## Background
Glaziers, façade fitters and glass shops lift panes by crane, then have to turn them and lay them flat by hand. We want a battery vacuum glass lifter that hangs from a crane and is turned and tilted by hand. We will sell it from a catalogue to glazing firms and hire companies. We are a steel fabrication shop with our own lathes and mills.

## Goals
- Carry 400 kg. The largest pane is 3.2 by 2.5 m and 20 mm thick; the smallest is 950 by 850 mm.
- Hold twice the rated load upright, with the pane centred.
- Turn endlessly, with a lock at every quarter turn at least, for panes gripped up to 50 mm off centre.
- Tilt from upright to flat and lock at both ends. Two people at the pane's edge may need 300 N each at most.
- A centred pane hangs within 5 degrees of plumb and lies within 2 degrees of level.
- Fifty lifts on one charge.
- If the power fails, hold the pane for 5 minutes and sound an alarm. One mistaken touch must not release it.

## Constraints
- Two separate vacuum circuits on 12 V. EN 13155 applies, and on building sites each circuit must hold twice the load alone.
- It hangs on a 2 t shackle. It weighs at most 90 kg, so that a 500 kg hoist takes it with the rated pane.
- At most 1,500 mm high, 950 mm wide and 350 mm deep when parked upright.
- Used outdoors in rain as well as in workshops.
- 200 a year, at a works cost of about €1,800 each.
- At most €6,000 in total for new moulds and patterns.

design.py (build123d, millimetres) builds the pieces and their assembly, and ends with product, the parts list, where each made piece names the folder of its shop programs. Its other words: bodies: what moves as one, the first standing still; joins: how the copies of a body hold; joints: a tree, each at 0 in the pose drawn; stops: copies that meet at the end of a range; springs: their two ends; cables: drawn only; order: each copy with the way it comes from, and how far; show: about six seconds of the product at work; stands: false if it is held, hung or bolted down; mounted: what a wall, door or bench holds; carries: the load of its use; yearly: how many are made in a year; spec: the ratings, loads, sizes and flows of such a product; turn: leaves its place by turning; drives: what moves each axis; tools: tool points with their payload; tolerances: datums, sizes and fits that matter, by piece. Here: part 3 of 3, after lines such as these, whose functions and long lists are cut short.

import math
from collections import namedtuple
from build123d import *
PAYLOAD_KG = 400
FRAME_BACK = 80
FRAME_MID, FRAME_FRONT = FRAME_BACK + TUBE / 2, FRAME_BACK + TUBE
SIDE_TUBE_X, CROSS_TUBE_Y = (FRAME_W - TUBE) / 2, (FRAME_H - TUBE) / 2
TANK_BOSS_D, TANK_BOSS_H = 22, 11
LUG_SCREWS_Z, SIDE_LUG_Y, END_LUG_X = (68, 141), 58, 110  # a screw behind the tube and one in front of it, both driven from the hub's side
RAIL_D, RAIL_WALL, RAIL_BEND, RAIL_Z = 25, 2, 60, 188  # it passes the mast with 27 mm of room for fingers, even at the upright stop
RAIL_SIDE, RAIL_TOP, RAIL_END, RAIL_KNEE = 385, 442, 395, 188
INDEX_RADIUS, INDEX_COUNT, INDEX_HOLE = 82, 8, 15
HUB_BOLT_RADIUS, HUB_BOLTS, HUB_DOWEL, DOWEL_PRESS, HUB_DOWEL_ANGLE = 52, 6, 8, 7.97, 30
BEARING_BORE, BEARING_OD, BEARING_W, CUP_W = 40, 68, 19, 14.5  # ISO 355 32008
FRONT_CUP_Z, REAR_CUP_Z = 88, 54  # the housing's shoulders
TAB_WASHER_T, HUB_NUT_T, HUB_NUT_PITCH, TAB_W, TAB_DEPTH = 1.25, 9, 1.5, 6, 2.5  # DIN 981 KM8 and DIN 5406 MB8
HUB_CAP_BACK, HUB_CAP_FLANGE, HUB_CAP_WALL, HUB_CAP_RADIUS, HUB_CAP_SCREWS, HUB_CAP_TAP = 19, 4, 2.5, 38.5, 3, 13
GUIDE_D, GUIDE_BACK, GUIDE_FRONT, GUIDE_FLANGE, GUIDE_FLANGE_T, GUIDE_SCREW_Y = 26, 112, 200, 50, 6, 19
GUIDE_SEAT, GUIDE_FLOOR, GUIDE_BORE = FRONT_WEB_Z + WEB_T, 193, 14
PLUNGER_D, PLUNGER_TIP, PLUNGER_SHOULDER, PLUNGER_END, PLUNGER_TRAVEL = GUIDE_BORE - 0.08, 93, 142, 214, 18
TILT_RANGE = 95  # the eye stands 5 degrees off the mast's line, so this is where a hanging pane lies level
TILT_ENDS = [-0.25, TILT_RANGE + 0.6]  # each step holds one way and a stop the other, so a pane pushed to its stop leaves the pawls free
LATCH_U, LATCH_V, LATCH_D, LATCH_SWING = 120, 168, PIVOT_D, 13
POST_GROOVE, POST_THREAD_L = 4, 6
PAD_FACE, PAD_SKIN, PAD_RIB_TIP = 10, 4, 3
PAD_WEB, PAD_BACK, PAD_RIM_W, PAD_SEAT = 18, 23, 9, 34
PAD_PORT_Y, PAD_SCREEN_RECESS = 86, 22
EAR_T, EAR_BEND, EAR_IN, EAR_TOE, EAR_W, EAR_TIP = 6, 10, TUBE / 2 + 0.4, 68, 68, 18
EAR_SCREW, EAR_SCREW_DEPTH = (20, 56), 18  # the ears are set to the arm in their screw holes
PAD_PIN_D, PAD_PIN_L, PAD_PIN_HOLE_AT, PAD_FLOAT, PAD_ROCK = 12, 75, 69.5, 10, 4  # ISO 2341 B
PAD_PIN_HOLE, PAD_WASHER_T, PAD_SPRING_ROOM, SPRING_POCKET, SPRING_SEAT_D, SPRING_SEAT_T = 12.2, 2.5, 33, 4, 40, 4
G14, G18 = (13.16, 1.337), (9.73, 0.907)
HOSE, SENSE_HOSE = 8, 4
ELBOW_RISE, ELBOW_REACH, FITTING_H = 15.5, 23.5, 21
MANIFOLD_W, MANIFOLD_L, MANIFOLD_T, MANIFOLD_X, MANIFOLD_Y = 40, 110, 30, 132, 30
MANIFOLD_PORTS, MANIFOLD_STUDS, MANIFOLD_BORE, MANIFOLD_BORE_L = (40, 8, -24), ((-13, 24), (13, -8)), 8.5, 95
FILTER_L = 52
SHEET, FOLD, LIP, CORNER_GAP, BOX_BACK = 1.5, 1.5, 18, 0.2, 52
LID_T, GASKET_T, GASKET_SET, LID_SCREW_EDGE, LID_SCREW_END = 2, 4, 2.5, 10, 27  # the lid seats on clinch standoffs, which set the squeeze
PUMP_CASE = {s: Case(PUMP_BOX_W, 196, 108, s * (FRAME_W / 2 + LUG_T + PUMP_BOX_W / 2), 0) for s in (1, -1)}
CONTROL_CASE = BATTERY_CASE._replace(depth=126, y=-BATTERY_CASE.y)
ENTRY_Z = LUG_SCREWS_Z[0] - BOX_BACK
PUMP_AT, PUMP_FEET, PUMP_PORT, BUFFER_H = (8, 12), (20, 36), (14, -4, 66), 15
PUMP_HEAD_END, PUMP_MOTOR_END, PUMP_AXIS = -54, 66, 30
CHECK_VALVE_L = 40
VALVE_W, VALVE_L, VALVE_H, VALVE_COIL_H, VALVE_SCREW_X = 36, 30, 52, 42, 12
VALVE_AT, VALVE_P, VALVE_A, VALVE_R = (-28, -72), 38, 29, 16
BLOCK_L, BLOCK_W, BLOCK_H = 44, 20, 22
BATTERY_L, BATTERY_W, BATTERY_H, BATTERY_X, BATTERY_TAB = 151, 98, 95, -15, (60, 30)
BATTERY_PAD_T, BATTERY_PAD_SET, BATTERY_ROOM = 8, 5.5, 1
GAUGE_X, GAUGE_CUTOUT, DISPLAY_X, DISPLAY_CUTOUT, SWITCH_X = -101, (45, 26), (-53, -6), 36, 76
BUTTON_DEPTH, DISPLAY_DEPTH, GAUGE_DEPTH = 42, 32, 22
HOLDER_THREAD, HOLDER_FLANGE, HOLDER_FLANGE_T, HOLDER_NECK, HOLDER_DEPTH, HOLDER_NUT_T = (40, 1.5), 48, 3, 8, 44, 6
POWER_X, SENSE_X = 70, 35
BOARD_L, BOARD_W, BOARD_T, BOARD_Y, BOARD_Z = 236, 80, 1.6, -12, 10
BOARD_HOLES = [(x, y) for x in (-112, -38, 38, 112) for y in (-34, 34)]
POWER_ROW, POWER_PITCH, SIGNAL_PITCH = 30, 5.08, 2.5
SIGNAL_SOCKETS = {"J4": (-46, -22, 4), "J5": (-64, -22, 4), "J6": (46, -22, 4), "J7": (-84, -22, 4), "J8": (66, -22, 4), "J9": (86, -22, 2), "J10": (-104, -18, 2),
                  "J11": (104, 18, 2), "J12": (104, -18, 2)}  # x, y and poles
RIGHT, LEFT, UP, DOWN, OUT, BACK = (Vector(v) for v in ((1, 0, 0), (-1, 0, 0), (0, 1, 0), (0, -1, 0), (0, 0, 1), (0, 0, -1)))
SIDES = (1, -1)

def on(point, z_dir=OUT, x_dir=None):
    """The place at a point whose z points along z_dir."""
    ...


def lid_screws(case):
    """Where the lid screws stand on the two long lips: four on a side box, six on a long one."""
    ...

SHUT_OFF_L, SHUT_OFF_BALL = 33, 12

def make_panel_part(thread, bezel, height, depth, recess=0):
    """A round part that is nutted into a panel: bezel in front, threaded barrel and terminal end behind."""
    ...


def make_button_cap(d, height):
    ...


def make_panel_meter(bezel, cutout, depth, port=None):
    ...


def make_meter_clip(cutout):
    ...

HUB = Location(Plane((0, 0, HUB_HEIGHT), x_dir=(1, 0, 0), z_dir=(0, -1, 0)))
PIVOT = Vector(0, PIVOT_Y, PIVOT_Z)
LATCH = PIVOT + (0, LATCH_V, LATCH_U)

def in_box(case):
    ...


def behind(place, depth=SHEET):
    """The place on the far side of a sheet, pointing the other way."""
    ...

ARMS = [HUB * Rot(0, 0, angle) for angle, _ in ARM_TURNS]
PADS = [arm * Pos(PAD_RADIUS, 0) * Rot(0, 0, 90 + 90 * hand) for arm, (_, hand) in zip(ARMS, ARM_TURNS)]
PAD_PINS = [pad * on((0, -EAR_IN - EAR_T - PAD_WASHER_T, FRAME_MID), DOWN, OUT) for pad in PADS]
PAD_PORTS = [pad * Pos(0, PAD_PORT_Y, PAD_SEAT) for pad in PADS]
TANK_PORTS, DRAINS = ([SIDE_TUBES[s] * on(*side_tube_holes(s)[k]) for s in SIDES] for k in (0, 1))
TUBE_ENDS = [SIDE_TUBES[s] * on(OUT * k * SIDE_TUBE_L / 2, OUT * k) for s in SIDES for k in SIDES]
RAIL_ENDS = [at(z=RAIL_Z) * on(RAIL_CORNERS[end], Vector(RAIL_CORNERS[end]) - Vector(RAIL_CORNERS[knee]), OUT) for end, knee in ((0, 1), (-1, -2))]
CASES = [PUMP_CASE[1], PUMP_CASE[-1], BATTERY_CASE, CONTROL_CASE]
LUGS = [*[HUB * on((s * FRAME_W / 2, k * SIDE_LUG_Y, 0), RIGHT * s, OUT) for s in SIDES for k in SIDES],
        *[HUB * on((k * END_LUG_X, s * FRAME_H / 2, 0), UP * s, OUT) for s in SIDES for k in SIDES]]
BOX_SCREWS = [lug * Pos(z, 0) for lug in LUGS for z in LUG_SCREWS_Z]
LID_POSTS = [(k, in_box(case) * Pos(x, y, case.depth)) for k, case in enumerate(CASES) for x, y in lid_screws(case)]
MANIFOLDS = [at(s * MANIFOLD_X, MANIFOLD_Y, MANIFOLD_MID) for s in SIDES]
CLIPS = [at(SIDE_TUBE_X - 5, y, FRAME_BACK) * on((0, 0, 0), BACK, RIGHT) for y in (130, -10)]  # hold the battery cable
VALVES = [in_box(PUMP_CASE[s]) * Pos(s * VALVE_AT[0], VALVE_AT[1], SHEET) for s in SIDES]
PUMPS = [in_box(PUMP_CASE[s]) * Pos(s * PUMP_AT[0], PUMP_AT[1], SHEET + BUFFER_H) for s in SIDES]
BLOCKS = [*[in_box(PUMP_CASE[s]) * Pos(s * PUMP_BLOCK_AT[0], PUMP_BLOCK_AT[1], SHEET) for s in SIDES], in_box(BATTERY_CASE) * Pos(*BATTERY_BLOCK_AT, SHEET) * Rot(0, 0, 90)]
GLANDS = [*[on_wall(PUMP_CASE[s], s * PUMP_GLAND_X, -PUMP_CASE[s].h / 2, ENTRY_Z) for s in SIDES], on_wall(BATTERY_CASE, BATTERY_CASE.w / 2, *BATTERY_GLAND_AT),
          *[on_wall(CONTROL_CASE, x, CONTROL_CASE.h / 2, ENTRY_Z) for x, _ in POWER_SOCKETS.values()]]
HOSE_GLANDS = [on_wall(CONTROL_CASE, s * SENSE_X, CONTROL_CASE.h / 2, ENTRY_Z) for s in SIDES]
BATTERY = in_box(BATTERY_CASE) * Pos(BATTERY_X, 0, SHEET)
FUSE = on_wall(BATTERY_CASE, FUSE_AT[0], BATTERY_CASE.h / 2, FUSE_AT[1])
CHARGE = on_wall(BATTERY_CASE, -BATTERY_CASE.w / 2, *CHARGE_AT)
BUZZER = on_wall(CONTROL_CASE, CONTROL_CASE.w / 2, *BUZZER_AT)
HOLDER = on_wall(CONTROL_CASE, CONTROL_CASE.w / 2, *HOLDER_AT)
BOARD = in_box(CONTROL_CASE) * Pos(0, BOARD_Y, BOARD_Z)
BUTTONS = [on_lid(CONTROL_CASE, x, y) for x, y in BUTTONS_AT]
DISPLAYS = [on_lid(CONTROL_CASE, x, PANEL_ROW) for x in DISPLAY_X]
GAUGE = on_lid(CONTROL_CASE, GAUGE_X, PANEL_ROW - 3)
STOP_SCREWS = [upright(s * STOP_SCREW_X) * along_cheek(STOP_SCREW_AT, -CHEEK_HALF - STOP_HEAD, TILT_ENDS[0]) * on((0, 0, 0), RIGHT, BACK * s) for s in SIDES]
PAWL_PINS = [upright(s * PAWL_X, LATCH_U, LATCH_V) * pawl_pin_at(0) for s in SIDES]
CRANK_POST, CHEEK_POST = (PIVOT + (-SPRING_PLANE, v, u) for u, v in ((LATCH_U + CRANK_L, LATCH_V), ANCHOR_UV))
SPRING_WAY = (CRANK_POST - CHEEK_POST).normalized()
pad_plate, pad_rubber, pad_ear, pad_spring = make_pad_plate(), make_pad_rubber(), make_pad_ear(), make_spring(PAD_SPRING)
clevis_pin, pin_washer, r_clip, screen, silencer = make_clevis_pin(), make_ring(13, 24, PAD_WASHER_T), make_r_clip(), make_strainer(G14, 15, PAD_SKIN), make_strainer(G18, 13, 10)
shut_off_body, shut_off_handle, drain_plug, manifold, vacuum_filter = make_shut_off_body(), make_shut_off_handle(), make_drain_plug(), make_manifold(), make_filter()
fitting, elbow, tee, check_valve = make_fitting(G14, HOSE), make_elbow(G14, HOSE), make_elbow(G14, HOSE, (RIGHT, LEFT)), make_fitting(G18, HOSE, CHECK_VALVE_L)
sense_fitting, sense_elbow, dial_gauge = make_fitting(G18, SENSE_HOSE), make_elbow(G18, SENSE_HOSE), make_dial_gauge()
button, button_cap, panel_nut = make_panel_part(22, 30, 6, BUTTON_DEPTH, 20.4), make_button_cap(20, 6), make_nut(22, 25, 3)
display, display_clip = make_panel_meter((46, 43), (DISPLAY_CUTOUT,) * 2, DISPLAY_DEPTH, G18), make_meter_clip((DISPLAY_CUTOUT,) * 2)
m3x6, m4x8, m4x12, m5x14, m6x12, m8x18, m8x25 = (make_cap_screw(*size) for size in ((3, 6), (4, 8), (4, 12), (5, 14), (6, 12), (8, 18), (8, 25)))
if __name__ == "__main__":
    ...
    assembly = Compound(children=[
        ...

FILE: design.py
        behind(BUZZER) * panel_nut,  # Buzzer nut-1
        *[place * button for place in BUTTONS[0:3:2]],  # Release button
        *[place * button_cap for place in BUTTONS[0:3:2]],  # Release cap
        BUTTONS[1] * button,  # Grip button-1
        BUTTONS[1] * button_cap,  # Grip cap-1
        BUTTONS[3] * make_panel_part(22, 25, 3, BUTTON_DEPTH, 16.4),  # Main switch-1
        BUTTONS[3] * make_button_cap(16, 4),  # Main switch cap-1
        *[behind(place, LID_T) * panel_nut for place in BUTTONS],  # Button nut
        *[place * display for place in DISPLAYS],  # Vacuum switch
        *[place * Pos(0, 0, -LID_T) * display_clip for place in DISPLAYS],  # Vacuum switch clip
        *[place * on((0, 6, -DISPLAY_DEPTH), BACK) * sense_fitting for place in DISPLAYS],  # Sensor fitting
        GAUGE * make_panel_meter((48, 29), GAUGE_CUTOUT, GAUGE_DEPTH),  # Battery gauge-1
        GAUGE * Pos(0, 0, -LID_T) * make_meter_clip(GAUGE_CUTOUT),  # Battery gauge clip-1

        *[pad * pad_plate for pad in PADS],  # Pad plate
        *[pad * pad_rubber for pad in PADS],  # Pad rubber
        *[pad * Rot(0, 0, turn) * Pos(0, 0, PAD_SEAT) * pad_ear for pad in PADS for turn in (0, 180)],  # Pad ear
        *[pad * Pos(a * EAR_SCREW[0], b * EAR_SCREW[1], PAD_SEAT + EAR_T) * m8x18 for pad in PADS for a in SIDES for b in SIDES],  # Ear screw
        *[pad * on((0, PAD_PORT_Y, PAD_FACE), BACK) * screen for pad in PADS],  # Inlet screen
        *[port * shut_off_body for port in PAD_PORTS],  # Pad valve
        *[port * on((0, 0, SHUT_OFF_BALL), UP, OUT) * shut_off_handle for port in PAD_PORTS],  # Pad valve handle
        *[port * Pos(0, 0, SHUT_OFF_L) * fitting for port in PAD_PORTS],  # Pad fitting
        *[pad * Pos(0, 0, PAD_SEAT - SPRING_POCKET) * pad_spring for pad in PADS],  # Pad spring
        *[place * clevis_pin for place in PAD_PINS],  # Pad pin
        *[behind(place, 0) * pin_washer for place in PAD_PINS],  # Head washer
        *[behind(place, 2 * (EAR_IN + EAR_T) + PAD_WASHER_T) * pin_washer for place in PAD_PINS],  # Pad washer
        *[place * Pos(0, 0, -PAD_PIN_HOLE_AT) * Rot(0, 0, -90) * r_clip for place in PAD_PINS],  # Pad clip
    ])


# ---------------------------------------------------------------- pieces

YELLOW, ZINC = "#e39a1c paint", "zinc steel"
S355, S235, DC01, WEAR, C45, CRMO = "structural steel S355", "mild steel S235", "steel DC01", "wear steel 450 HB", "steel C45", "alloy steel 42CrMo4"


def made(names, material, finish):
    return {name: {"folder": name.lower().replace(" ", "_"), "material": material, "finish": finish} for name in names}


def standard(names, size, finish=ZINC):
    return {name: {"bought": size, "finish": finish} for name in names}


def bought(names, unit, material, finish, grams, *threads, **more):
    return {name: {"bought": unit, "material": material, "finish": finish, "grams": grams, **({"threads": list(threads)} if threads else {}), **more} for name in names}


def male(size, length, start=(0, 0, 0), way=BACK):
    return {"male": True, "d": size[0], "pitch": size[1], "from": list(Vector(start)), "to": list(Vector(start) + way * length)}


def female(size, length, start=(0, 0, 0), way=OUT):
    return {**male(size, length, start, way), "male": False}


M4, M6, M8, M12_FINE, M16_FINE, M22_FINE = (4, 0.7), (6, 1), (8, 1.25), (12, 1), (16, 1.5), (22, 1)
PUMP_UNIT, VALVE_UNIT = "diaphragm vacuum pump 12 V 4 A, 32 L/min, -85 kPa", "2/2 solenoid vent valve for vacuum, normally closed, 4 mm seat, on a G1/4 through gallery, 12 V 8 W"
RELEASE_UNIT, GRIP_UNIT = (f"push button 22 mm, flush, momentary, 1 NO, 3 A, IP65, {colour}, lit 12 V" for colour in ("red", "green"))
SWITCH_UNIT, BALL_VALVE = "push switch 22 mm, latching, 1 pole, IP65, 12 V 5 A", "vacuum shut-off ball valve G1/4, male to female, wing handle"
BEARING_UNIT, DISPLAY_UNIT, GAUGE_UNIT = "taper roller bearing 32008, 40 x 68 x 19", "digital vacuum switch 12 V, two PNP outputs, 0 to -100 kPa, IP65 with panel seal", "battery gauge 12 V, LCD, IP65 with panel seal"
NICKEL_BRASS = ("brass C360", "nickel")

PIECES = {
    **made(["Mast", "Sleeve", "Head beam", "Head cap", "Head plate", "Eye plate", "Foot plate", "Arm cheek", "Back web", "Front web", "Yoke floor", "Yoke boss", "Tilt stop", "Spring seat",
            "Foot floor", "Pin block", "Stop block", "Centre plate", "Right tube", "Left tube", "Cross tube", "Tube cap", "Pad arm", "Rail stay", "Box lug", "Latch lever", "Latch crank"], S355, YELLOW),
    **made(["Pad ear"], S355, ZINC),
    **made(["Rail", "Rail cap", "Tank boss", "Latch grip"], S235, YELLOW),
    **made(["Right pump box", "Left pump box", "Battery box", "Control box", "Pump box lid", "Battery lid", "Control lid", "Battery strap"], DC01, YELLOW),
    **made(["Pawl", "Yoke cheek"], WEAR, YELLOW),
    **made(["Latch shaft"], CRMO, YELLOW),
    **made(["Index plate"], WEAR, "blackened steel"),
    **made(["Bearing housing", "Lock guide"], C45, YELLOW),
    **made(["Spindle", "Lock plunger"], CRMO, "ground steel"),
    **made(["Tilt pin"], CRMO, ZINC),
    **made(["End cap"], "stainless steel 303", "stainless steel"),
    **made(["Cheek bush"], "phosphor bronze", "bronze"),
    **made(["Hub cap", "Manifold"], "aluminium 6061-T6", "aluminium"),
    **made(["Rating plate", "Warning plate", "Release plate"], "aluminium 5052-H32", "#34363b paint"),
    **made(["Pad plate"], "aluminium A356", "aluminium"),
    **made(["Pad rubber"], "rubber NBR", "black rubber"),
    **made(["Pump box gasket", "Long gasket", "Battery pad"], "foam", "black rubber"),
    **made(["Pad spring", "Lock spring", "Latch spring"], "spring steel", ZINC),
    **made(["Relay board"], "FR4", "green plastic"),
    **standard(["End screw"], "ISO7380 M8x25", "blackened steel"),
    **standard(["Lid screw"], "ISO7380 M4x6", YELLOW),
    **standard(["Pump screw"], "ISO7380 M4x6"),
    **standard(["Hub screw"], "ISO4762 M8x25"),
    **standard(["Ear screw"], "ISO4762 M8x18"),
    **standard(["Box screw"], "ISO4762 M6x12", YELLOW),
    **standard(["Strap screw"], "ISO4762 M6x8"),
    **standard(["Guide screw"], "ISO4762 M5x14"),
    **standard(["Hub cap screw"], "ISO4762 M4x12"),
    **standard(["Block screw", "Valve screw"], "ISO4762 M4x8"),
    **standard(["Board screw"], "ISO4762 M3x6"),
    **standard(["Stop screw"], "ISO4017 M8x25"),
    **standard(["Stop nut"], "ISO4032 M8"),
    **standard(["Pad washer", "Head washer"], "ISO7089 M12"),
    **standard(["Dome nut"], "DIN1587 M12", YELLOW),
    **standard(["Index dowel"], "ISO2338 8x16", "ground steel"),
    **standard(["Box nut", "Strap nut"], "CLINCH M6"),
    **standard(["Block nut"], "CLINCH M4"),
    **standard(["Lid standoff"], "STANDOFF M4x4"),
    **standard(["Standoff"], "STANDOFF M3x10"),
    **bought(["Bearing cup"], BEARING_UNIT, "bearing steel 100Cr6", "ground steel", 89),
    **bought(["Bearing cone"], BEARING_UNIT, "bearing steel 100Cr6", "ground steel", 181),
    **bought(["Shaft seal"], "rotary shaft seal 50 x 68 x 8, type A, nbr", "rubber NBR", "black rubber", 22),
    **bought(["Hub nut"], "slotted lock nut KM8, M40 x 1.5, DIN 981", "steel", "blackened steel", 85, female((BEARING_BORE, HUB_NUT_PITCH), HUB_NUT_T)),
    **bought(["Tab washer"], "tab washer MB8, DIN 5406", "steel", ZINC, 12),
    **bought(["Key"], "parallel key DIN6885 A 10 x 8 x 32", C45, "steel", 19),
    **bought(["Thrust washer"], "thrust washer 20 x 36 x 1.5, steel-backed PTFE", "bronze", "bronze", 8),
    **bought(["Pawl pin"], "spring pin ISO 8752 5 x 35", "spring steel", "blackened steel", 3.4),
    **bought(["Cheek post", "Crank post"], "grooved spring post M6", "steel", ZINC, 8, male(M6, POST_THREAD_L)),
    **bought(["Lock handle"], "T-handle 68 mm with M8 insert", "PA6-GF30", "black plastic", 28, female(M8, PLUNGER_END - GUIDE_FRONT + 2)),
    **bought(["Pad pin"], "clevis pin ISO2341 B 12 x 75", "steel", ZINC, 75),
    **bought(["Pad clip"], "R-clip 2.5 mm for a 12 mm pin", "spring steel", ZINC, 4, flexible=True),
    **bought(["Manifold stud"], "weld stud M6 x 40, ISO 13918 PT", "steel", "copper", 8, male(M6, 39, (0, 0, 1), OUT)),
    **bought(["Clip stud"], "weld stud M6 x 10, ISO 13918 PT", "steel", "copper", 2.4, male(M6, 9, (0, 0, 1), OUT)),
    **bought(["Manifold nut", "Clip nut"], "serrated flange nut M6, class 8, zinc plated, DIN 6923", "steel", ZINC, 3.8, female(M6, 6)),
    **bought(["Cable clip"], "cable clamp for 8 mm, black nylon, M6 eye", "PA6", "black plastic", 2),
    **bought(["Drain plug"], "screw plug DIN908 G1/4 with sealing ring, hexagon socket 6", "steel", ZINC, 15, male(G14, 10)),
    **bought(["Pump head"], PUMP_UNIT, "aluminium", "aluminium", 450, *[female(G18, 10, (s * PUMP_PORT[0], *PUMP_PORT[1:]), DOWN) for s in SIDES],
             *[female(M4, 11, (a * PUMP_FEET[0], b * PUMP_FEET[1], 0)) for a in SIDES for b in SIDES]),
    **bought(["Pump motor"], PUMP_UNIT, "steel", ZINC, 480),
    **bought(["Pump buffer"], "rubber buffer 15 x 15, M4 male to female", "rubber NR", "black rubber", 7, male(M4, 8, (0, 0, BUFFER_H), OUT), female(M4, 6)),
    **bought(["Check valve"], "push-in check valve G1/8, 8 mm tube, for vacuum", *NICKEL_BRASS, 24, male(G18, 7)),
    **bought(["Pump silencer", "Vent silencer"], "sintered silencer G1/8", "sintered bronze", "bronze", 9, male(G18, 7)),
    **bought(["Valve body"], VALVE_UNIT, "aluminium", "aluminium", 130, female(G14, 9, (0, VALVE_L / 2, VALVE_P), DOWN), female(G14, 9, (0, -VALVE_L / 2, VALVE_A), UP),
             female(G18, 9, (0, VALVE_L / 2, VALVE_R), DOWN), *[female(M4, 9, (s * VALVE_SCREW_X, 4, 0)) for s in SIDES]),
    **bought(["Valve coil"], VALVE_UNIT, "PA6-GF30", "black plastic", 110),
    **bought(["Valve fitting", "Pad fitting"], "push-in vacuum connector G1/4, 8 mm tube", "brass C360", "black plastic", 23, male(G14, 7)),
    **bought(["Manifold elbow", "Tank elbow"], "push-in vacuum elbow G1/4, 8 mm tube", "brass C360", "black plastic", 22, male(G14, 7)),
    **bought(["Tank tee"], "push-in vacuum tee G1/4, 8 mm tube", "brass C360", "black plastic", 28, male(G14, 7)),
    **bought(["Sensor fitting"], "push-in vacuum connector G1/8, 4 mm tube", *NICKEL_BRASS, 9, male(G18, 7)),
    **bought(["Sensor elbow"], "push-in vacuum elbow G1/8, 4 mm tube", "brass C360", "black plastic", 10, male(G18, 7)),
    **bought(["Filter"], "in-line vacuum filter G1/4, 8 mm tube, 30 micron", "PC", "white plastic", 30, male(G14, 7)),
    **bought(["Dial gauge"], "vacuum gauge 40 mm, -1 to 0 bar, G1/8 from below", "steel", "black paint", 60, male(G18, 7)),
    **bought(["Inlet screen"], "suction pad filter screen G1/4", "sintered bronze", "bronze", 9, male(G14, 7)),
    **bought(["Pad valve"], BALL_VALVE, *NICKEL_BRASS, 62, male(G14, 9), female(G14, 9, (0, 0, SHUT_OFF_L), BACK)),
    **bought(["Pad valve handle"], BALL_VALVE, "brass C360", "black plastic", 7),
    **bought(["Battery"], "sealed lead battery 12 V 12 Ah, 6.3 mm tabs", "ABS", "black plastic", 3700),
    **bought(["Fuse holder"], "panel fuse holder 5 x 20, 16 A, with fuse 15 A", "PA6", "black plastic", 8, male(M12_FINE, 14)),
    **bought(["Fuse nut"], "panel nut M12 x 1", "PA6", "black plastic", 1, female(M12_FINE, 2.5)),

    **bought(["Charging socket"], "circular panel socket 22 mm, 2 poles, 20 A, IP67, with rubber cap", "PA6", "black rubber", 16, male(M22_FINE, 14)),
    **bought(["Connector block"], "terminal strip, 4 poles, 24 A", "PA6", "white plastic", 22),
    **bought(["Gland"], "cable gland M16 x 1.5, 5 to 10 mm, IP68", "PA6", "black plastic", 7, male(M16_FINE, 8)),
    **bought(["Gland nut"], "gland lock nut M16 x 1.5", "PA6", "black plastic", 2, female(M16_FINE, 5)),
    **bought(["Hose gland"], "cable gland M12 x 1.5, 3.5 to 7 mm, IP68", "PA6", "black plastic", 4, male((12, 1.5), 8)),
    **bought(["Hose gland nut"], "gland lock nut M12 x 1.5", "PA6", "black plastic", 1, female((12, 1.5), 5)),
    **bought(["Grommet"], "rubber grommet for an 18 mm hole, 18 x 14, 1.5 mm panel", "rubber EPDM", "black rubber", 1.4),
    **bought(["Cell holder"], "panel holder for a 9 V block, M40, IP67, with contacts and leads", "PA6", "black plastic", 34, male(HOLDER_THREAD, 14), male(HOLDER_THREAD, HOLDER_NECK, (0, 0, HOLDER_FLANGE_T), OUT)),
    **bought(["Cell cap"], "screw cap M40 x 1.5 with seal", "PA6", "black plastic", 9, female(HOLDER_THREAD, HOLDER_NECK)),
    **bought(["Holder nut"], "panel nut M40 x 1.5", "PA6", "black plastic", 4, female(HOLDER_THREAD, HOLDER_NUT_T)),
    **bought(["Alarm cell"], "9 V battery 6LR61 alkaline, 0.55 Ah", "steel", "black paint", 46),
    **bought(["Battery plug"], "plug and header, 2 poles, 5.08 mm, 16 A", "PA6", "green plastic", 5),
    **bought(["Pump plug"], "plug and header, 4 poles, 5.08 mm, 16 A", "PA6", "green plastic", 9),
    **bought(["Signal plug"], "plug and header XH, 4 poles, 2.5 mm", "PA6", "white plastic", 1),
    **bought(["Pair plug"], "plug and header XH, 2 poles, 2.5 mm", "PA6", "white plastic", 0.6),
    **bought(["Buzzer"], "panel buzzer 22 mm, 6 to 15 V, 20 mA, 95 dB", "ABS", "black plastic", 18, male(M22_FINE, 14)),
    **bought(["Buzzer nut", "Button nut", "Socket nut"], "panel nut M22 x 1", *NICKEL_BRASS, 4, female(M22_FINE, 3)),
    **bought(["Release button"], RELEASE_UNIT, "PC", "#b8231c plastic", 26, male(M22_FINE, 14)),
    **bought(["Release cap"], RELEASE_UNIT, "PC", "#b8231c plastic", 3),
    **bought(["Grip button"], GRIP_UNIT, "PC", "#2f8f45 plastic", 26, male(M22_FINE, 14)),
    **bought(["Grip cap"], GRIP_UNIT, "PC", "#2f8f45 plastic", 3),
    **bought(["Main switch"], SWITCH_UNIT, "stainless steel 304", "stainless steel", 34, male(M22_FINE, 14)),
    **bought(["Main switch cap"], SWITCH_UNIT, "stainless steel 304", "stainless steel", 4),
    **bought(["Vacuum switch"], DISPLAY_UNIT, "PBT-GF30", "#34363b plastic", 45, female(G18, 9, (0, 6, -DISPLAY_DEPTH))),
    **bought(["Vacuum switch clip"], "panel clip for a 36 mm cut-out", "acetal (POM)", "black plastic", 4),
    **bought(["Battery gauge"], GAUGE_UNIT, "ABS", "#34363b plastic", 20),
    **bought(["Battery gauge clip"], "panel clip for a 45 x 26 cut-out", "acetal (POM)", "black plastic", 4),
}


# ---------------------------------------------------------------- order of assembly

def copies(name, last, first=1):
    return [f"{name}-{k}" for k in range(first, last + 1)]


def spot(point, place=HUB):
    return [round(c, 3) for c in (place * Pos(Vector(point))).position]


def heading(way, place=HUB):
    return [round(c, 4) + 0 for c in (place * Pos(Vector(way))).position - place.position]


def put(names, way=OUT, travel=60, place=HUB):
    return {"put": [names] if isinstance(names, str) else names, "from": heading(way, place), "travel": travel}


def lead_in(names, *moves, place=HUB):
    """A step of several straight moves, from the piece's place outward."""
    return {"put": [names] if isinstance(names, str) else names, "path": [heading(move, place) for move in moves]}


def each(name, places, way=OUT, travel=40):
    return [put(f"{name}-{k}", way, travel, place) for k, place in enumerate(places, 1)]


def group(name, *steps):
    return {"group": name, "steps": list(steps)}


def laid(*steps):
    """All copies that these steps put in."""
    return [name for step in steps for name in (laid(*step["steps"]) if "group" in step else step["put"]) if name[0] != "@"]


BOXES = ["Right pump box-1", "Left pump box-1", "Battery box-1", "Control box-1"]
LIDS = ["Pump box lid-1", "Pump box lid-2", "Battery lid-1", "Control lid-1"]
GASKETS = ["Pump box gasket-1", "Pump box gasket-2", "Long gasket-1", "Long gasket-2"]
GLAND_BOXES = BOXES + BOXES[3:] * 2
PANEL_BUTTONS = ["Release button-1", "Grip button-1", "Release button-2", "Main switch-1"]
PANEL_CAPS = ["Release cap-1", "Grip cap-1", "Release cap-2", "Main switch cap-1"]
BOARD_PLUGS = ["Battery plug-1", *copies("Pump plug", 2), *copies("Signal plug", 5), *copies("Pair plug", 4)]
SIDE_TUBE_NAMES = ["Right tube-1", "Left tube-1"]
BOTH = [(1, RIGHT), (2, LEFT)]

FRAME_STEPS = [
    {"put": ["Centre plate-1"]}, put("Cross tube-1", UP), put("Cross tube-2", DOWN), put("Right tube-1", RIGHT), put("Left tube-1", LEFT),
    *each("Tube cap", TUBE_ENDS), *each("Tank boss", TANK_PORTS + DRAINS), *each("Pad arm", ARMS, RIGHT), put(copies("Spring seat", 4), BACK),
    put(copies("Rail stay", 4)), put("Rail-1"), *each("Rail cap", RAIL_ENDS), *each("Box lug", LUGS), put(copies("Manifold stud", 4) + copies("Clip stud", 2), BACK),
    put(copies("Drain plug", 2) + copies("Tank elbow", 2), BACK), put("Index plate-1", BACK), put(copies("Index dowel", 2)),
    group("housing", {"put": ["Bearing housing-1"]}, put("Bearing cup-1"), put("Bearing cup-2", BACK)), put("@housing", BACK), put(copies("Hub screw", HUB_BOLTS))]
SPINDLE_STEPS = [
    group("spindle", {"put": ["Spindle-1"]}, put("Bearing cone-1", BACK, 90)), put("@spindle", OUT, 110),
    put("Bearing cone-2", BACK), put("Tab washer-1", BACK), put("Hub nut-1", BACK), put("Shaft seal-1", OUT, 80), put("Key-1", UP, 20)]
CAP_STEPS = [put("Hub cap-1", BACK), put(copies("Hub cap screw", HUB_CAP_SCREWS), BACK)]
YOKE_STEPS = [
    *[group(f"sector {k}", {"put": [f"Yoke cheek-{k}"]}, put(f"Pin block-{k}", -way), put([f"Tilt stop-{k}", f"Stop block-{k}"], way)) for k, way in BOTH],
    group("yoke", {"put": ["Yoke boss-1"]}, put("Back web-1", BACK), put("Front web-1"), put("Yoke floor-1", DOWN), *[put(f"@sector {k}", way) for k, way in BOTH],
          *each("Stop nut", STOP_SCREWS), *each("Stop screw", STOP_SCREWS)),
    put("@yoke", OUT, 90), put("End cap-1"), put(copies("End screw", 2)),
    group("lock", {"put": ["Lock guide-1"]}, put("Lock spring-1", BACK, 90), put("Lock plunger-1", BACK, 110), put("Lock handle-1")), put("@lock", OUT, 100), put(copies("Guide screw", 2))]


def box_steps(k):
    """A box gets its clinch nuts and glands, and is screwed to its two lugs."""
    case, screws = CASES[k], range(4 * k, 4 * k + 4)
    inward = [(DOWN * math.copysign(1, y) if case.w > case.h else LEFT * math.copysign(1, x)) for x, y in lid_screws(case)]
    standoffs = [f"Lid standoff-{n}" for n, (box, _) in enumerate(LID_POSTS, 1) if box == k]
    steps = [{"put": [BOXES[k]]}, *[lead_in(name, BACK * 6, way * 16, OUT * 20) for name, way in zip(standoffs, inward)],
             *[lead_in(f"Box nut-{n + 1}", OUT * 25, RIGHT * case.depth, place=BOX_SCREWS[n]) for n in screws]]
    glands = [("Gland", n, place) for n, place in enumerate(GLANDS, 1) if GLAND_BOXES[n - 1] == BOXES[k]] + [("Hose gland", n, place) for n, place in enumerate(HOSE_GLANDS, 1) if k == 3]
    for name, n, place in glands:
        steps += [put(f"{name}-{n}", OUT, 30, place), {"put": [f"{name} nut-{n}"], "path": [heading(BACK * 25, place), heading(OUT * case.depth)]}]
    steps += [put(f"Block nut-{k + 1}", BACK)] if k < 3 else [put(copies("Standoff", len(BOARD_HOLES)), BACK)]
    steps += [put(f"Grommet-{k + 1}", DOWN, 20)] if k < 2 else [put(copies("Strap nut", 2), BACK)] if k == 2 else []
    return [group(f"box {k + 1}", *steps), put(f"@box {k + 1}", OUT, 30, LUGS[2 * k]),
            *[lead_in([f"Box screw-{n + 1}" for n in screws[first::2]], BACK * 20, way * 90, place=LUGS[2 * k]) for first, way in enumerate((LEFT, RIGHT))]]


def circuit_steps(k, way):
    """The pump, valve and manifold of one vacuum circuit."""
    return [
        group(f"valve {k}", {"put": [f"Valve body-{k}", f"Valve coil-{k}"]}, put([f"Valve fitting-{2 * k - 1}", f"Vent silencer-{k}"], UP), put(f"Valve fitting-{2 * k}", DOWN)),
        lead_in(f"@valve {k}", UP * 20, way * 12, OUT * 120), put(copies("Valve screw", 2 * k, 2 * k - 1), BACK),
        lead_in(f"Connector block-{k}", OUT * 70, UP * 30, way * -6, OUT * 50), put(f"Block screw-{k}", OUT, 120),
        group(f"pump {k}", {"put": [f"Pump head-{k}", f"Pump motor-{k}"]}, put(copies("Pump buffer", 4 * k, 4 * k - 3), BACK), put([f"Check valve-{k}", f"Pump silencer-{k}"], UP)),
        lead_in(f"@pump {k}", DOWN * 3, OUT * 120), put(copies("Pump screw", 4 * k, 4 * k - 3), BACK),
        group(f"manifold {k}", {"put": [f"Manifold-{k}"]}, put([f"Manifold elbow-{k}", f"Tank tee-{k}", f"Sensor elbow-{k}"], BACK), put(f"Filter-{k}", DOWN), put(f"Dial gauge-{k}", UP)),
        put(f"@manifold {k}", BACK), put(copies("Manifold nut", 2 * k, 2 * k - 1), BACK)]


BOX_STEPS = [
    *[step for k in range(len(CASES)) for step in box_steps(k)], *[step for k, way in BOTH for step in circuit_steps(k, way)],
    put(copies("Cable clip", 2), BACK), put(copies("Clip nut", 2), BACK),
    put("Fuse holder-1", UP), lead_in("Fuse nut-1", DOWN * 40, OUT * 60), put("Charging socket-1", LEFT), lead_in("Socket nut-1", RIGHT * 25, UP * 12, OUT * 60),
    put(["Battery pad-1", "Connector block-3"], OUT, 130), put("Block screw-3", OUT, 130), put("Battery-1", OUT, 130), put("Battery strap-1", OUT, 130), put(copies("Strap screw", 2), OUT, 130),
    group("board", {"put": ["Relay board-1"]}, put(BOARD_PLUGS)), put("@board", OUT, 140), put(copies("Board screw", len(BOARD_HOLES)), OUT, 130),
    put("Buzzer-1", RIGHT), lead_in("Buzzer nut-1", LEFT * 35, OUT * 80),
    put("Cell holder-1", RIGHT), lead_in("Holder nut-1", LEFT * 50, OUT * 100), put("Alarm cell-1", RIGHT), put("Cell cap-1", RIGHT)]
LID_STEPS = [
    *[group(f"lid {k + 1}", {"put": [LIDS[k]]}, put(GASKETS[k], BACK)) for k in range(3)], *[put(f"@lid {k + 1}", OUT, 12) for k in range(3)], put(["Rating plate-1", "Warning plate-1"]),
    group("panel", {"put": ["Control lid-1"]}, put(GASKETS[3], BACK), put("Release plate-1"), put(PANEL_BUTTONS + PANEL_CAPS), put(copies("Button nut", 4), BACK), put(copies("Vacuum switch", 2) + ["Battery gauge-1"]),
          put(copies("Vacuum switch clip", 2) + ["Battery gauge clip-1"], BACK), put(copies("Sensor fitting", 2), BACK)),
    put("@panel", OUT, 70), put(copies("Lid screw", len(LID_POSTS)), OUT, 20)]
PAD_GROUPS = [
    group(f"pad {k}", {"put": [f"Pad plate-{k}"]}, {"put": [f"Pad rubber-{k}"], "in_place": "poured"}, put(f"Inlet screen-{k}", BACK), put([f"Pad valve-{k}", f"Pad valve handle-{k}"]), put(f"Pad fitting-{k}"),
          put(copies("Pad ear", 2 * k, 2 * k - 1)), put(copies("Ear screw", 4 * k, 4 * k - 3)), put(f"Pad spring-{k}", OUT, 100)) for k in range(1, len(PADS) + 1)]
PIN_STEPS = [*each("Head washer", PAD_PINS, OUT, 20), *each("Pad pin", PAD_PINS, OUT, PAD_PIN_L + 10), *each("Pad washer", PAD_PINS, BACK, 20), *each("Pad clip", PAD_PINS, UP, 35)]
ARM_STEPS = [
    {"put": ["Head beam-1"]}, put("Sleeve-1", DOWN), put("Mast-1", DOWN, 90), put("Foot floor-1", DOWN), put("Head cap-1"), put("Head plate-1", BACK), put("Eye plate-1", BACK), put("Foot plate-1", BACK), put("Foot plate-2"),
    *[put(f"Arm cheek-{k}", way) for k, way in BOTH], *[put(copies("Cheek bush", 2 * k, 2 * k - 1), -way, 20) for k, way in BOTH], put("Cheek post-1", LEFT)]
LATCH_STEPS = [
    *[lead_in(f"Pawl-{k}", way * -14, OUT * 150) for k, way in BOTH], put("Latch shaft-1", RIGHT, 180), *each("Pawl pin", PAWL_PINS),
    group("lever", {"put": ["Latch lever-1"]}, put("Latch grip-1", RIGHT)), put("@lever", RIGHT), put("Latch crank-1", LEFT), put("Crank post-1", LEFT), *[put(f"Dome nut-{k}", way) for k, way in BOTH]]
TILT_STEPS = [put(f"{name}-{k}", way) for name in ("Thrust washer", "Tilt pin") for k, way in BOTH]
# Screws, tilt pins (90 N m), dome nuts, spring posts and the lock's handle go in with medium thread locker; pipe threads and the hub cap with sealant.
# The stop screws are set last, to leave the pawls 0.6 mm of play.
# Frame, yoke, arm and lever are coated once welded, and hoses and cables are laid before the lids close; the steps leave both out
ORDER = [*FRAME_STEPS, *SPINDLE_STEPS, *CAP_STEPS, *BOX_STEPS, *YOKE_STEPS,
         *[step for pad in PAD_GROUPS for step in (pad, put("@" + pad["group"], BACK, 70))], *PIN_STEPS, *LID_STEPS,
         group("arm", *ARM_STEPS), put("@arm", OUT, 300), *TILT_STEPS, *LATCH_STEPS, put("Latch spring-1", LEFT)]

# ---------------------------------------------------------------- bodies and joins

PLUNGER = ["Lock plunger-1", "Lock handle-1"]
BODIES = {
    "arm": laid(*ARM_STEPS) + ["Latch spring-1"],
    "latch": laid(*LATCH_STEPS),
    "yoke": [name for name in laid(*SPINDLE_STEPS, *YOKE_STEPS, *TILT_STEPS) if name not in PLUNGER + ["Shaft seal-1"]],
    "plunger": PLUNGER,
    "frame": [name for name in laid(*FRAME_STEPS, *CAP_STEPS, *BOX_STEPS, *PIN_STEPS, *LID_STEPS) if name not in PANEL_CAPS] + ["Shaft seal-1"],
    **{pad["group"]: [name for name in laid(pad) if "handle" not in name] for pad in PAD_GROUPS},
    **{f"pad valve {k}": [name] for k, name in enumerate(copies("Pad valve handle", 4), 1)},
    **dict(zip(("left release", "grip", "right release", "main switch"), ([cap] for cap in PANEL_CAPS))),
}


def joined(how, *pairs):
    """Joins from pairs of a copy or list of copies with a copy or as many copies."""
    spread = [[[side] if isinstance(side, str) else side for side in pair] for pair in pairs]
    return [[one[k % len(one)], other[k % len(other)], how] for one, other in spread for k in range(max(len(one), len(other)))]


def twice(names):
    return [name for name in names for _ in SIDES]


ARM_SIDES = [SIDE_TUBE_NAMES[k] for k in (0, 1, 1, 0)]
# The sleeve meets the head in a 5 mm fillet all round, begun and ended away from the corners; the head's end plates have 3 mm fillets.
JOINS = [  # MIG fillets, none on a stop's striking face; the grip is plug welded from behind, and the studs are set with a stud gun
    *joined("weld", ("Head beam-1", ["Sleeve-1", "Head cap-1", "Head plate-1"]), ("Eye plate-1", "Head plate-1"), ("Mast-1", ["Sleeve-1", *copies("Foot plate", 2)]),
            (twice(copies("Arm cheek", 2)), copies("Foot plate", 2)), ("Foot floor-1", ["Mast-1", *copies("Foot plate", 2)]), ("Latch grip-1", "Latch lever-1"),
            (["Back web-1", "Front web-1"], "Yoke boss-1"), (["Back web-1", "Front web-1"], "Yoke floor-1"), (twice(copies("Yoke cheek", 2)), ["Back web-1", "Front web-1"]),
            (copies("Yoke cheek", 2), "Yoke floor-1"), (copies("Yoke cheek", 2), copies("Tilt stop", 2) + copies("Stop block", 2) + copies("Pin block", 2)),
            ("Centre plate-1", SIDE_TUBE_NAMES + copies("Cross tube", 2) + copies("Manifold stud", 4)), (twice(SIDE_TUBE_NAMES), copies("Cross tube", 2)), (twice(SIDE_TUBE_NAMES), copies("Tube cap", 4)),
            (SIDE_TUBE_NAMES, copies("Tank boss", 4)), (ARM_SIDES, copies("Pad arm", 4)), (copies("Pad arm", 4), copies("Spring seat", 4)), (copies("Pad arm", 4), copies("Rail stay", 4)),
            ("Rail-1", copies("Rail stay", 4) + copies("Rail cap", 2)), (twice(SIDE_TUBE_NAMES + copies("Cross tube", 2)), copies("Box lug", 8)), ("Right tube-1", copies("Clip stud", 2))),
    *joined("press", (twice(copies("Arm cheek", 2)), copies("Cheek bush", 4)),
            (copies("Pawl pin", 2), copies("Pawl", 2)), (copies("Pawl pin", 2), "Latch shaft-1"),
            ("Bearing housing-1", copies("Bearing cup", 2) + ["Shaft seal-1"]), ("Index plate-1", copies("Index dowel", 2)),
            ("Spindle-1", copies("Bearing cone", 2)),  # the rear cone is only a push fit, which the nut holds
            (twice(twice(BOXES)), copies("Box nut", len(BOX_SCREWS))), ([BOXES[k] for k, _ in LID_POSTS], copies("Lid standoff", len(LID_POSTS))), (BOXES[:3], copies("Block nut", 3)), ("Battery box-1", copies("Strap nut", 2)),
            ("Control box-1", copies("Standoff", len(BOARD_HOLES)))),
    *joined("overmould", (copies("Pad rubber", 4), copies("Pad plate", 4))),
    *joined("clamp", (copies("Pad clip", 4), copies("Pad pin", 4)), (copies("Vacuum switch clip", 2), copies("Vacuum switch", 2)), ("Battery gauge clip-1", "Battery gauge-1")),
    *joined("glue", (["Rating plate-1", "Warning plate-1"], LIDS[:2]), ("Release plate-1", "Control lid-1"), ("Battery pad-1", "Battery box-1"), (GASKETS, LIDS)),
    *joined("solder", (BOARD_PLUGS, "Relay board-1")),
]

# ---------------------------------------------------------------- hoses and cables

CABLE_BEND = 3.5  # diameters
HOSE_LANE = 158  # between the upper and lower boxes and the side tubes
LOOP_X, LOOP_Y, LOOP_Z, LOOP_RISE = (-24, -68, 16, -84, 60, 80, -104), 58, 108, 15  # the slack in the control box
POWER, SIDE_CABLE, SIGNAL, WIRE, RED = 8, 7, 4, 2.6, "#b8231c plastic"


def mouth(place, x=0, y=0, z=0):
    """A point on a placed piece, in the lifter's frame."""
    return (HUB.inverse() * place * Pos(x, y, z)).position


def run(d, *corners, finish="black rubber", ends_on="frame", sweep_to=0):
    """A hose or cable in straight runs with rounded corners, which sweep wider where it hangs free; its last run may ride on another body."""
    points = [Vector(corner) for corner in corners]
    ways = [(b - a).normalized() for a, b in zip(points, points[1:])]
    through = [(points[0], ways[0])]
    for last, corner, coming, before, after in zip(points, points[1:], points[2:], ways, ways[1:]):
        room = 0.45 * min((corner - last).length, (coming - corner).length)
        lead = max(CABLE_BEND * d * math.tan(math.radians(before.get_angle(after)) / 2), min(room, sweep_to))
        through += [(corner - before * lead, before), (corner + after * lead, after)]
    through.append((points[-1], ways[-1]))
    return {"d": d, "finish": finish, "through": [[ends_on if k >= len(through) - 2 else "frame", spot(point), heading(way)] for k, (point, way) in enumerate(through)]}


def pad_hose(k, *corners):
    """From a manifold, behind the cross tube, over the front of a pad's arm and down to its valve."""
    port = mouth(PAD_PORTS[k], z=SHUT_OFF_L + FITTING_H)
    sx, sy, behind_tube, over_arm = math.copysign(1, port.X), math.copysign(1, port.Y), corners[-1][2], FRAME_FRONT + 16
    return run(HOSE, *corners, (sx * HOSE_LANE, sy * 268, behind_tube), (sx * 180, sy * 285, over_arm), (sx * 240, sy * 245, over_arm), (sx * 246, sy * 135, over_arm),
               (port.X, port.Y, over_arm), port, ends_on=f"pad {k + 1}", sweep_to=40)


def circuit_runs(k, s):
    """The hoses and leads of one vacuum circuit."""
    box, top = in_box(PUMP_CASE[s]), CONTROL_CASE.y + CONTROL_CASE.h / 2
    inlet = mouth(PUMPS[k], s * PUMP_PORT[0], PUMP_PORT[1] + CHECK_VALVE_L, PUMP_PORT[2])
    tank = mouth(TANK_PORTS[k], z=TANK_BOSS_H + ELBOW_RISE)
    pump_port, pad_port = (mouth(VALVES[k], 0, way * (VALVE_L / 2 + FITTING_H), z) for way, z in ((1, VALVE_P), (-1, VALVE_A)))
    strainer = mouth(MANIFOLDS[k], y=-MANIFOLD_L / 2 - FILTER_L)
    upper, lower, sense = (mouth(MANIFOLDS[k], 0, y, -MANIFOLD_T / 2 - ELBOW_RISE) for y in MANIFOLD_PORTS)
    sensor = mouth(DISPLAYS[1 - k], 0, 6, -DISPLAY_DEPTH - FITTING_H)
    strip, plug = mouth(BLOCKS[k], 0, -BLOCK_W / 2, ENTRY_Z - SHEET), mouth(BOARD, s * POWER_X, POWER_ROW + 20, ENTRY_Z - BOARD_Z)
    under_hub = 53 + 6 * s
    runs = [
        run(HOSE, inlet, inlet + UP * 41, (pump_port.X, inlet.Y + 41, pump_port.Z), pump_port),
        run(HOSE, tank + DOWN * ELBOW_REACH, (tank.X, lower.Y, tank.Z), lower + RIGHT * s * ELBOW_REACH),
        run(HOSE, pad_port, (pad_port.X, -150, pad_port.Z), (s * SIDE_TUBE_X, -150, 62), (strainer.X, -150, strainer.Z), strainer),
        pad_hose(k, upper + UP * ELBOW_REACH, upper + UP * 55, (s * HOSE_LANE, 180, upper.Z)),
        pad_hose(k + 2, lower + LEFT * s * ELBOW_REACH, (s * 72, lower.Y, lower.Z), (s * 72, -75, under_hub), (-s * HOSE_LANE, -125, under_hub)),
        run(SENSE_HOSE, sense + DOWN * ELBOW_REACH, sense + DOWN * 40, (s * 80, -75, 86), (s * SENSE_X, -140, 86), (s * SENSE_X, -165, LUG_SCREWS_Z[0]), (s * SENSE_X, top - 24, LUG_SCREWS_Z[0]),
            (s * SENSE_X, top - 24, LOOP_Z), (s * SENSE_X, top - 125, LOOP_Z), (s * SENSE_X - 34, top - 125, LOOP_Z), (sensor.X, sensor.Y, LOOP_Z), sensor),
        run(SIDE_CABLE, strip, (strip.X, -166, strip.Z), (plug.X, -166, plug.Z), plug)]
    for n, finish in enumerate((RED, "black plastic")):
        start, tab = mouth(BLOCKS[k], s * (16 - 8 * n), 0, BLOCK_H), mouth(PUMPS[k], s * 14 * (1 - 2 * n), PUMP_MOTOR_END + 2.5, PUMP_AXIS + 2.4)
        lane, level = mouth(box, s * 45).X, 111 + 4 * n
        runs.append(run(WIRE, start, (start.X, start.Y, 92), (lane, start.Y + 12, level), (lane, tab.Y, level), (tab.X, tab.Y, level), tab, finish=finish))
        start, tab = mouth(BLOCKS[k], s * (-16 + 8 * n), 0, BLOCK_H), mouth(VALVES[k], s * (VALVE_W / 2 - 3), 0, VALVE_H + 14 + 8 * n)
        runs.append(run(WIRE, start, start + OUT * 14, (start.X + s * 4, tab.Y, tab.Z), tab, finish=finish))
    return runs


def battery_runs():
    """Battery, fuse, charging socket and the cable to the control box."""
    plus, minus = (mouth(BATTERY, BATTERY_TAB[0] + 5, s * BATTERY_TAB[1], BATTERY_PAD_SET + BATTERY_H + 2.5) for s in SIDES)
    fuse_end, fuse_side, socket = mouth(FUSE, z=-36), mouth(FUSE, 4, 0, -26), mouth(CHARGE, z=-18)
    poles = [mouth(BLOCKS[2], x, 0, BLOCK_H) for x in (16, 8, -8, -16)]
    gland, strip, plug = mouth(GLANDS[2]), mouth(BLOCKS[2], 12, -BLOCK_W / 2, 12), mouth(BOARD, 0, POWER_ROW + 20, ENTRY_Z - BOARD_Z)
    upper, lower = (mouth(place, -14, 0, POWER / 2 + 3) for place in CLIPS)
    return [
        run(WIRE, plus, plus + RIGHT * 14, fuse_end + (-6, -40, 18), fuse_end + DOWN * 20, fuse_end, finish=RED),
        run(WIRE, fuse_side, (poles[0].X, fuse_side.Y, fuse_side.Z), poles[0] + OUT * 30, poles[0], finish=RED),
        run(WIRE, minus, minus + RIGHT * 40, poles[3] + OUT * 40, poles[3], finish="black plastic"),
        *[run(WIRE, socket + OUT * z, socket + (12, 0, z), socket + (30, -12, z), (poles[n].X + 10, socket.Y - 12, socket.Z + z), poles[n] + (8, 0, 40), poles[n] + OUT * 16, poles[n], finish=finish)
          for n, z, finish in ((1, 2.5, RED), (2, -2.5, "black plastic"))],
        *[run(WIRE, strip + DOWN * y, strip + (12, -y, 0), (strip.X + 4, gland.Y + z, gland.Z - 18), (strip.X - 8, gland.Y + z, gland.Z), gland + (-8, z, 0), finish=finish)
          for y, z, finish in ((0, 1.5, RED), (24, -1.5, "black plastic"))],
        run(POWER, gland + LEFT * 8, gland + RIGHT * 75, (265, 300, 100), (upper.X, 225, 68), upper + UP * 30, lower + DOWN * 95, (0, -130, lower.Z), (0, -175, plug.Z), plug, sweep_to=30)]


def panel_runs():
    """From the board's signal plugs to the lid, each with a loop that lets the lid lift off, and to the buzzer."""
    ends = [*[mouth(place, 0, -10, -DISPLAY_DEPTH) for place in reversed(DISPLAYS)], *[mouth(BUTTONS[k], z=-BUTTON_DEPTH) for k in (1, 0, 2, 3)], mouth(GAUGE, z=-GAUGE_DEPTH)]
    plugs = [mouth(BOARD, x, y, BOARD_T + 10) for x, y, _ in SIGNAL_SOCKETS.values()]
    buzzer, cell, turn_y, low, high = mouth(BUZZER, z=-30), mouth(HOLDER, z=-HOLDER_DEPTH), CONTROL_CASE.y + LOOP_Y, LOOP_Z - LOOP_RISE, LOOP_Z + LOOP_RISE
    return [*[run(SIGNAL, plug, (plug.X, plug.Y, low), (x, turn_y, low), (x, turn_y, high), (end.X, end.Y, high), end) for plug, x, end in zip(plugs, LOOP_X, ends)],
            run(SIGNAL, plugs[-2], plugs[-2] + OUT * 12, buzzer + (-22, -8, -22), buzzer + LEFT * 20, buzzer),
            run(WIRE, plugs[-1], plugs[-1] + OUT * 12, cell + (-10, 8, -28), cell + LEFT * 10, cell)]


# ---------------------------------------------------------------- product

def joint(name, kind, base, moves, point, way, place=HUB, **more):
    return {"name": name, "type": kind, "on": base, "moves": moves, "at": spot(point, place), "axis": heading(way, place), **more}


BUTTON_TRAVEL = 4
PAD_NAMES = [pad["group"] for pad in PAD_GROUPS]
VACUUM_BAR = 0.7
FLOWS = [
    *[{"of": "air", "bar": VACUUM_BAR, "in": spot((0, PAD_PORT_Y, PAD_FACE + 9), pad), "out": spot((0, 0, SHUT_OFF_L + FITTING_H - 3), port), "open": {f"pad valve {k}": 0}, "shut": {f"pad valve {k}": 90}, "bore": 4}
      for k, (pad, port) in enumerate(zip(PADS, PAD_PORTS), 1)],
    *[{"of": "air", "bar": VACUUM_BAR, "in": spot((0, MANIFOLD_PORTS[0] + ELBOW_REACH - 3, -MANIFOLD_T / 2 - ELBOW_RISE), place), "out": spot((0, 3 - MANIFOLD_L / 2 - FILTER_L, 0), place), "bore": 4}
      for place in MANIFOLDS],
]

product = {
    "name": "Vacuum glass lifter",
    "yearly": 200,
    "pieces": PIECES,
    "bodies": BODIES,
    "joins": JOINS,
    "joints": [
        joint("latch", "hinge", "arm", "latch", LATCH, RIGHT, range=[0, LATCH_SWING]),
        joint("tilt", "hinge", "arm", "yoke", PIVOT, LEFT, range=TILT_ENDS, after={"latch": LATCH_SWING}, holds_by=["Pawl-1", "Yoke cheek-1"]),
        joint("plunger", "slide", "yoke", "plunger", (0, INDEX_RADIUS, PLUNGER_SHOULDER), OUT, range=[0, PLUNGER_TRAVEL]),
        joint("rotation", "hinge", "yoke", "frame", (0, 0, FRONT_CUP_Z), OUT, after={"plunger": PLUNGER_TRAVEL}, holds_by=["Lock plunger-1", "Index plate-1"]),
        *[joint(name, "turn-slide", "frame", name, (0, 0, FRAME_MID), OUT, pad, about=heading(UP, pad), range={"slide": [0, PAD_FLOAT], "turn": [-PAD_ROCK, PAD_ROCK]}) for name, pad in zip(PAD_NAMES, PADS)],
        *[joint(f"pad valve {k}", "hinge", f"pad {k}", f"pad valve {k}", (0, 0, SHUT_OFF_BALL), UP, port, range=[0, 90], holds_by=[f"Pad valve handle-{k}", f"Pad valve-{k}"]) for k, port in enumerate(PAD_PORTS, 1)],
        *[joint(name, "slide", "frame", name, (0, 0, 0), BACK, place, range=[0, BUTTON_TRAVEL]) for name, place in zip(list(BODIES)[-4:], BUTTONS)],
    ],
    "drives": [],  # tilt and rotation are worked by hand
    "stops": [
        {"joint": "latch", "at": 0, "between": ["Pawl-1", "Yoke cheek-1"]},
        {"joint": "latch", "at": LATCH_SWING, "between": ["Pawl-1", "Foot plate-1"]},
        *[{"joint": "tilt", "at": angle, "between": [stop, "Arm cheek-1"]} for angle, stop in zip(TILT_ENDS, ("Stop screw-1", "Tilt stop-1"))],
        {"joint": "plunger", "at": 0, "between": ["Lock handle-1", "Lock guide-1"]},
        {"joint": "plunger", "at": PLUNGER_TRAVEL, "between": ["Lock plunger-1", "Lock guide-1"]},
        *[{"joint": f"pad {k}.slide", "at": end, "between": [f"Pad ear-{2 * k}", f"Pad pin-{k}"]} for k in range(1, len(PADS) + 1) for end in (0, PAD_FLOAT)],
        *[{"joint": f"pad {k}.turn", "at": s * PAD_ROCK, "between": [f"Spring seat-{k}", f"Pad plate-{k}"]} for k in range(1, len(PADS) + 1) for s in SIDES],
    ],
    "springs": [
        {"copy": "Latch spring-1", "from": ["arm", spot(CHEEK_POST + SPRING_WAY * POST_GROOVE)], "to": ["latch", spot(CRANK_POST - SPRING_WAY * POST_GROOVE)]},
        {"copy": "Lock spring-1", "from": ["plunger", spot((0, INDEX_RADIUS, PLUNGER_SHOULDER))], "to": ["yoke", spot((0, INDEX_RADIUS, GUIDE_FLOOR))]},
        *[{"copy": f"Pad spring-{k}", "from": [f"pad {k}", spot((0, 0, PAD_SEAT - SPRING_POCKET), pad)], "to": ["frame", spot((0, 0, FRAME_BACK - SPRING_SEAT_T), pad)]} for k, pad in enumerate(PADS, 1)],
    ],
    # Supply: the 12 V 12 Ah battery, through its 15 A fuse and the 8 mm cable to J1; 8.3 A at most, 5 mA between lifts. The charging socket lies behind the fuse.
    # Grip: with the main switch (J9) on, the green button (J6) sets two latching relays, K4 and K5, one for each circuit. Nothing sucks until then.
    # They feed the vacuum switches (J4, J5) past the main switch, so switching off under load locks the buttons and leaves pumps, displays and alarm at work.
    # Pumps, 4 A each: a 7.5 A fuse and a relay each (K1, K2), worked by the first output of their vacuum switch; two cores of the 7 mm cables on J2 and J3.
    # Valves, 0.7 A each and shut without power: the other two cores, both dead at rest. The left red button (J7) gives them plus and the right one (J8) minus.
    # Release: both are held. After 2 s K6 and K7 each stop a pump and open a valve, which vents tank and pads alike; after 6 s K4 and K5 are reset.
    # Letting go sooner shuts the valves, and the pumps draw the vacuum again. No relay holds itself in, and no core is common to the two circuits.
    # Lamps: K3 pulls in when both second outputs report vacuum and the battery has 11 V, and changes from the red lamps and the buzzer to the green lamp. Gauge: J10.
    # Buzzer (J11), 20 mA: from the battery, or from the 9 V cell (J12) if that fails under load. It also sounds while either red button is down, which betrays
    # a stuck one; with the lifter empty and switched off, the right one tests the cell.
    "cables": [*circuit_runs(0, 1), *circuit_runs(1, -1), *battery_runs(), *panel_runs()],
    "order": ORDER,
    # The dowel holes are reamed through both plates, bolted together over a centring plug; the centre plate's are then opened to their slip fit.
    "tolerances": {"together": [["Index plate", "Centre plate"]]},
    "show": [
        {"move": {"grip": BUTTON_TRAVEL, **{f"{name}.slide": PAD_FLOAT / 2 for name in PAD_NAMES}}, "seconds": 0.4},
        {"move": {"grip": 0, "plunger": PLUNGER_TRAVEL, **{f"{name}.slide": 0 for name in PAD_NAMES}}, "seconds": 0.4},
        {"move": {"rotation": 180}, "seconds": 2},
        {"move": {"plunger": 0, "latch": LATCH_SWING}, "seconds": 0.4},
        {"move": {"tilt": TILT_RANGE}, "seconds": 2},
        {"move": {"latch": 0}, "seconds": 0.4},
        {"move": {"left release": BUTTON_TRAVEL, "right release": BUTTON_TRAVEL}, "seconds": 0.4},
    ],
    "tools": [{"on": f"Pad rubber-{k}", "at": spot((0, 0, 0), pad), "payload_kg": PAYLOAD_KG / len(PADS)} for k, pad in enumerate(PADS, 1)],
    "carries": [{"on": copies("Pad plate", 4), "newtons": PAYLOAD_KG * 9.81}],
    "stands": False,
    "mounted": ["Eye plate-1"],
    "spec": {"grams": 65000, "volts": 12, "loads": [{"on": "Rail-1", "newtons": 300, "way": heading(OUT), "at": spot((RAIL_SIDE, 0, RAIL_Z))}], "flows": FLOWS},
}
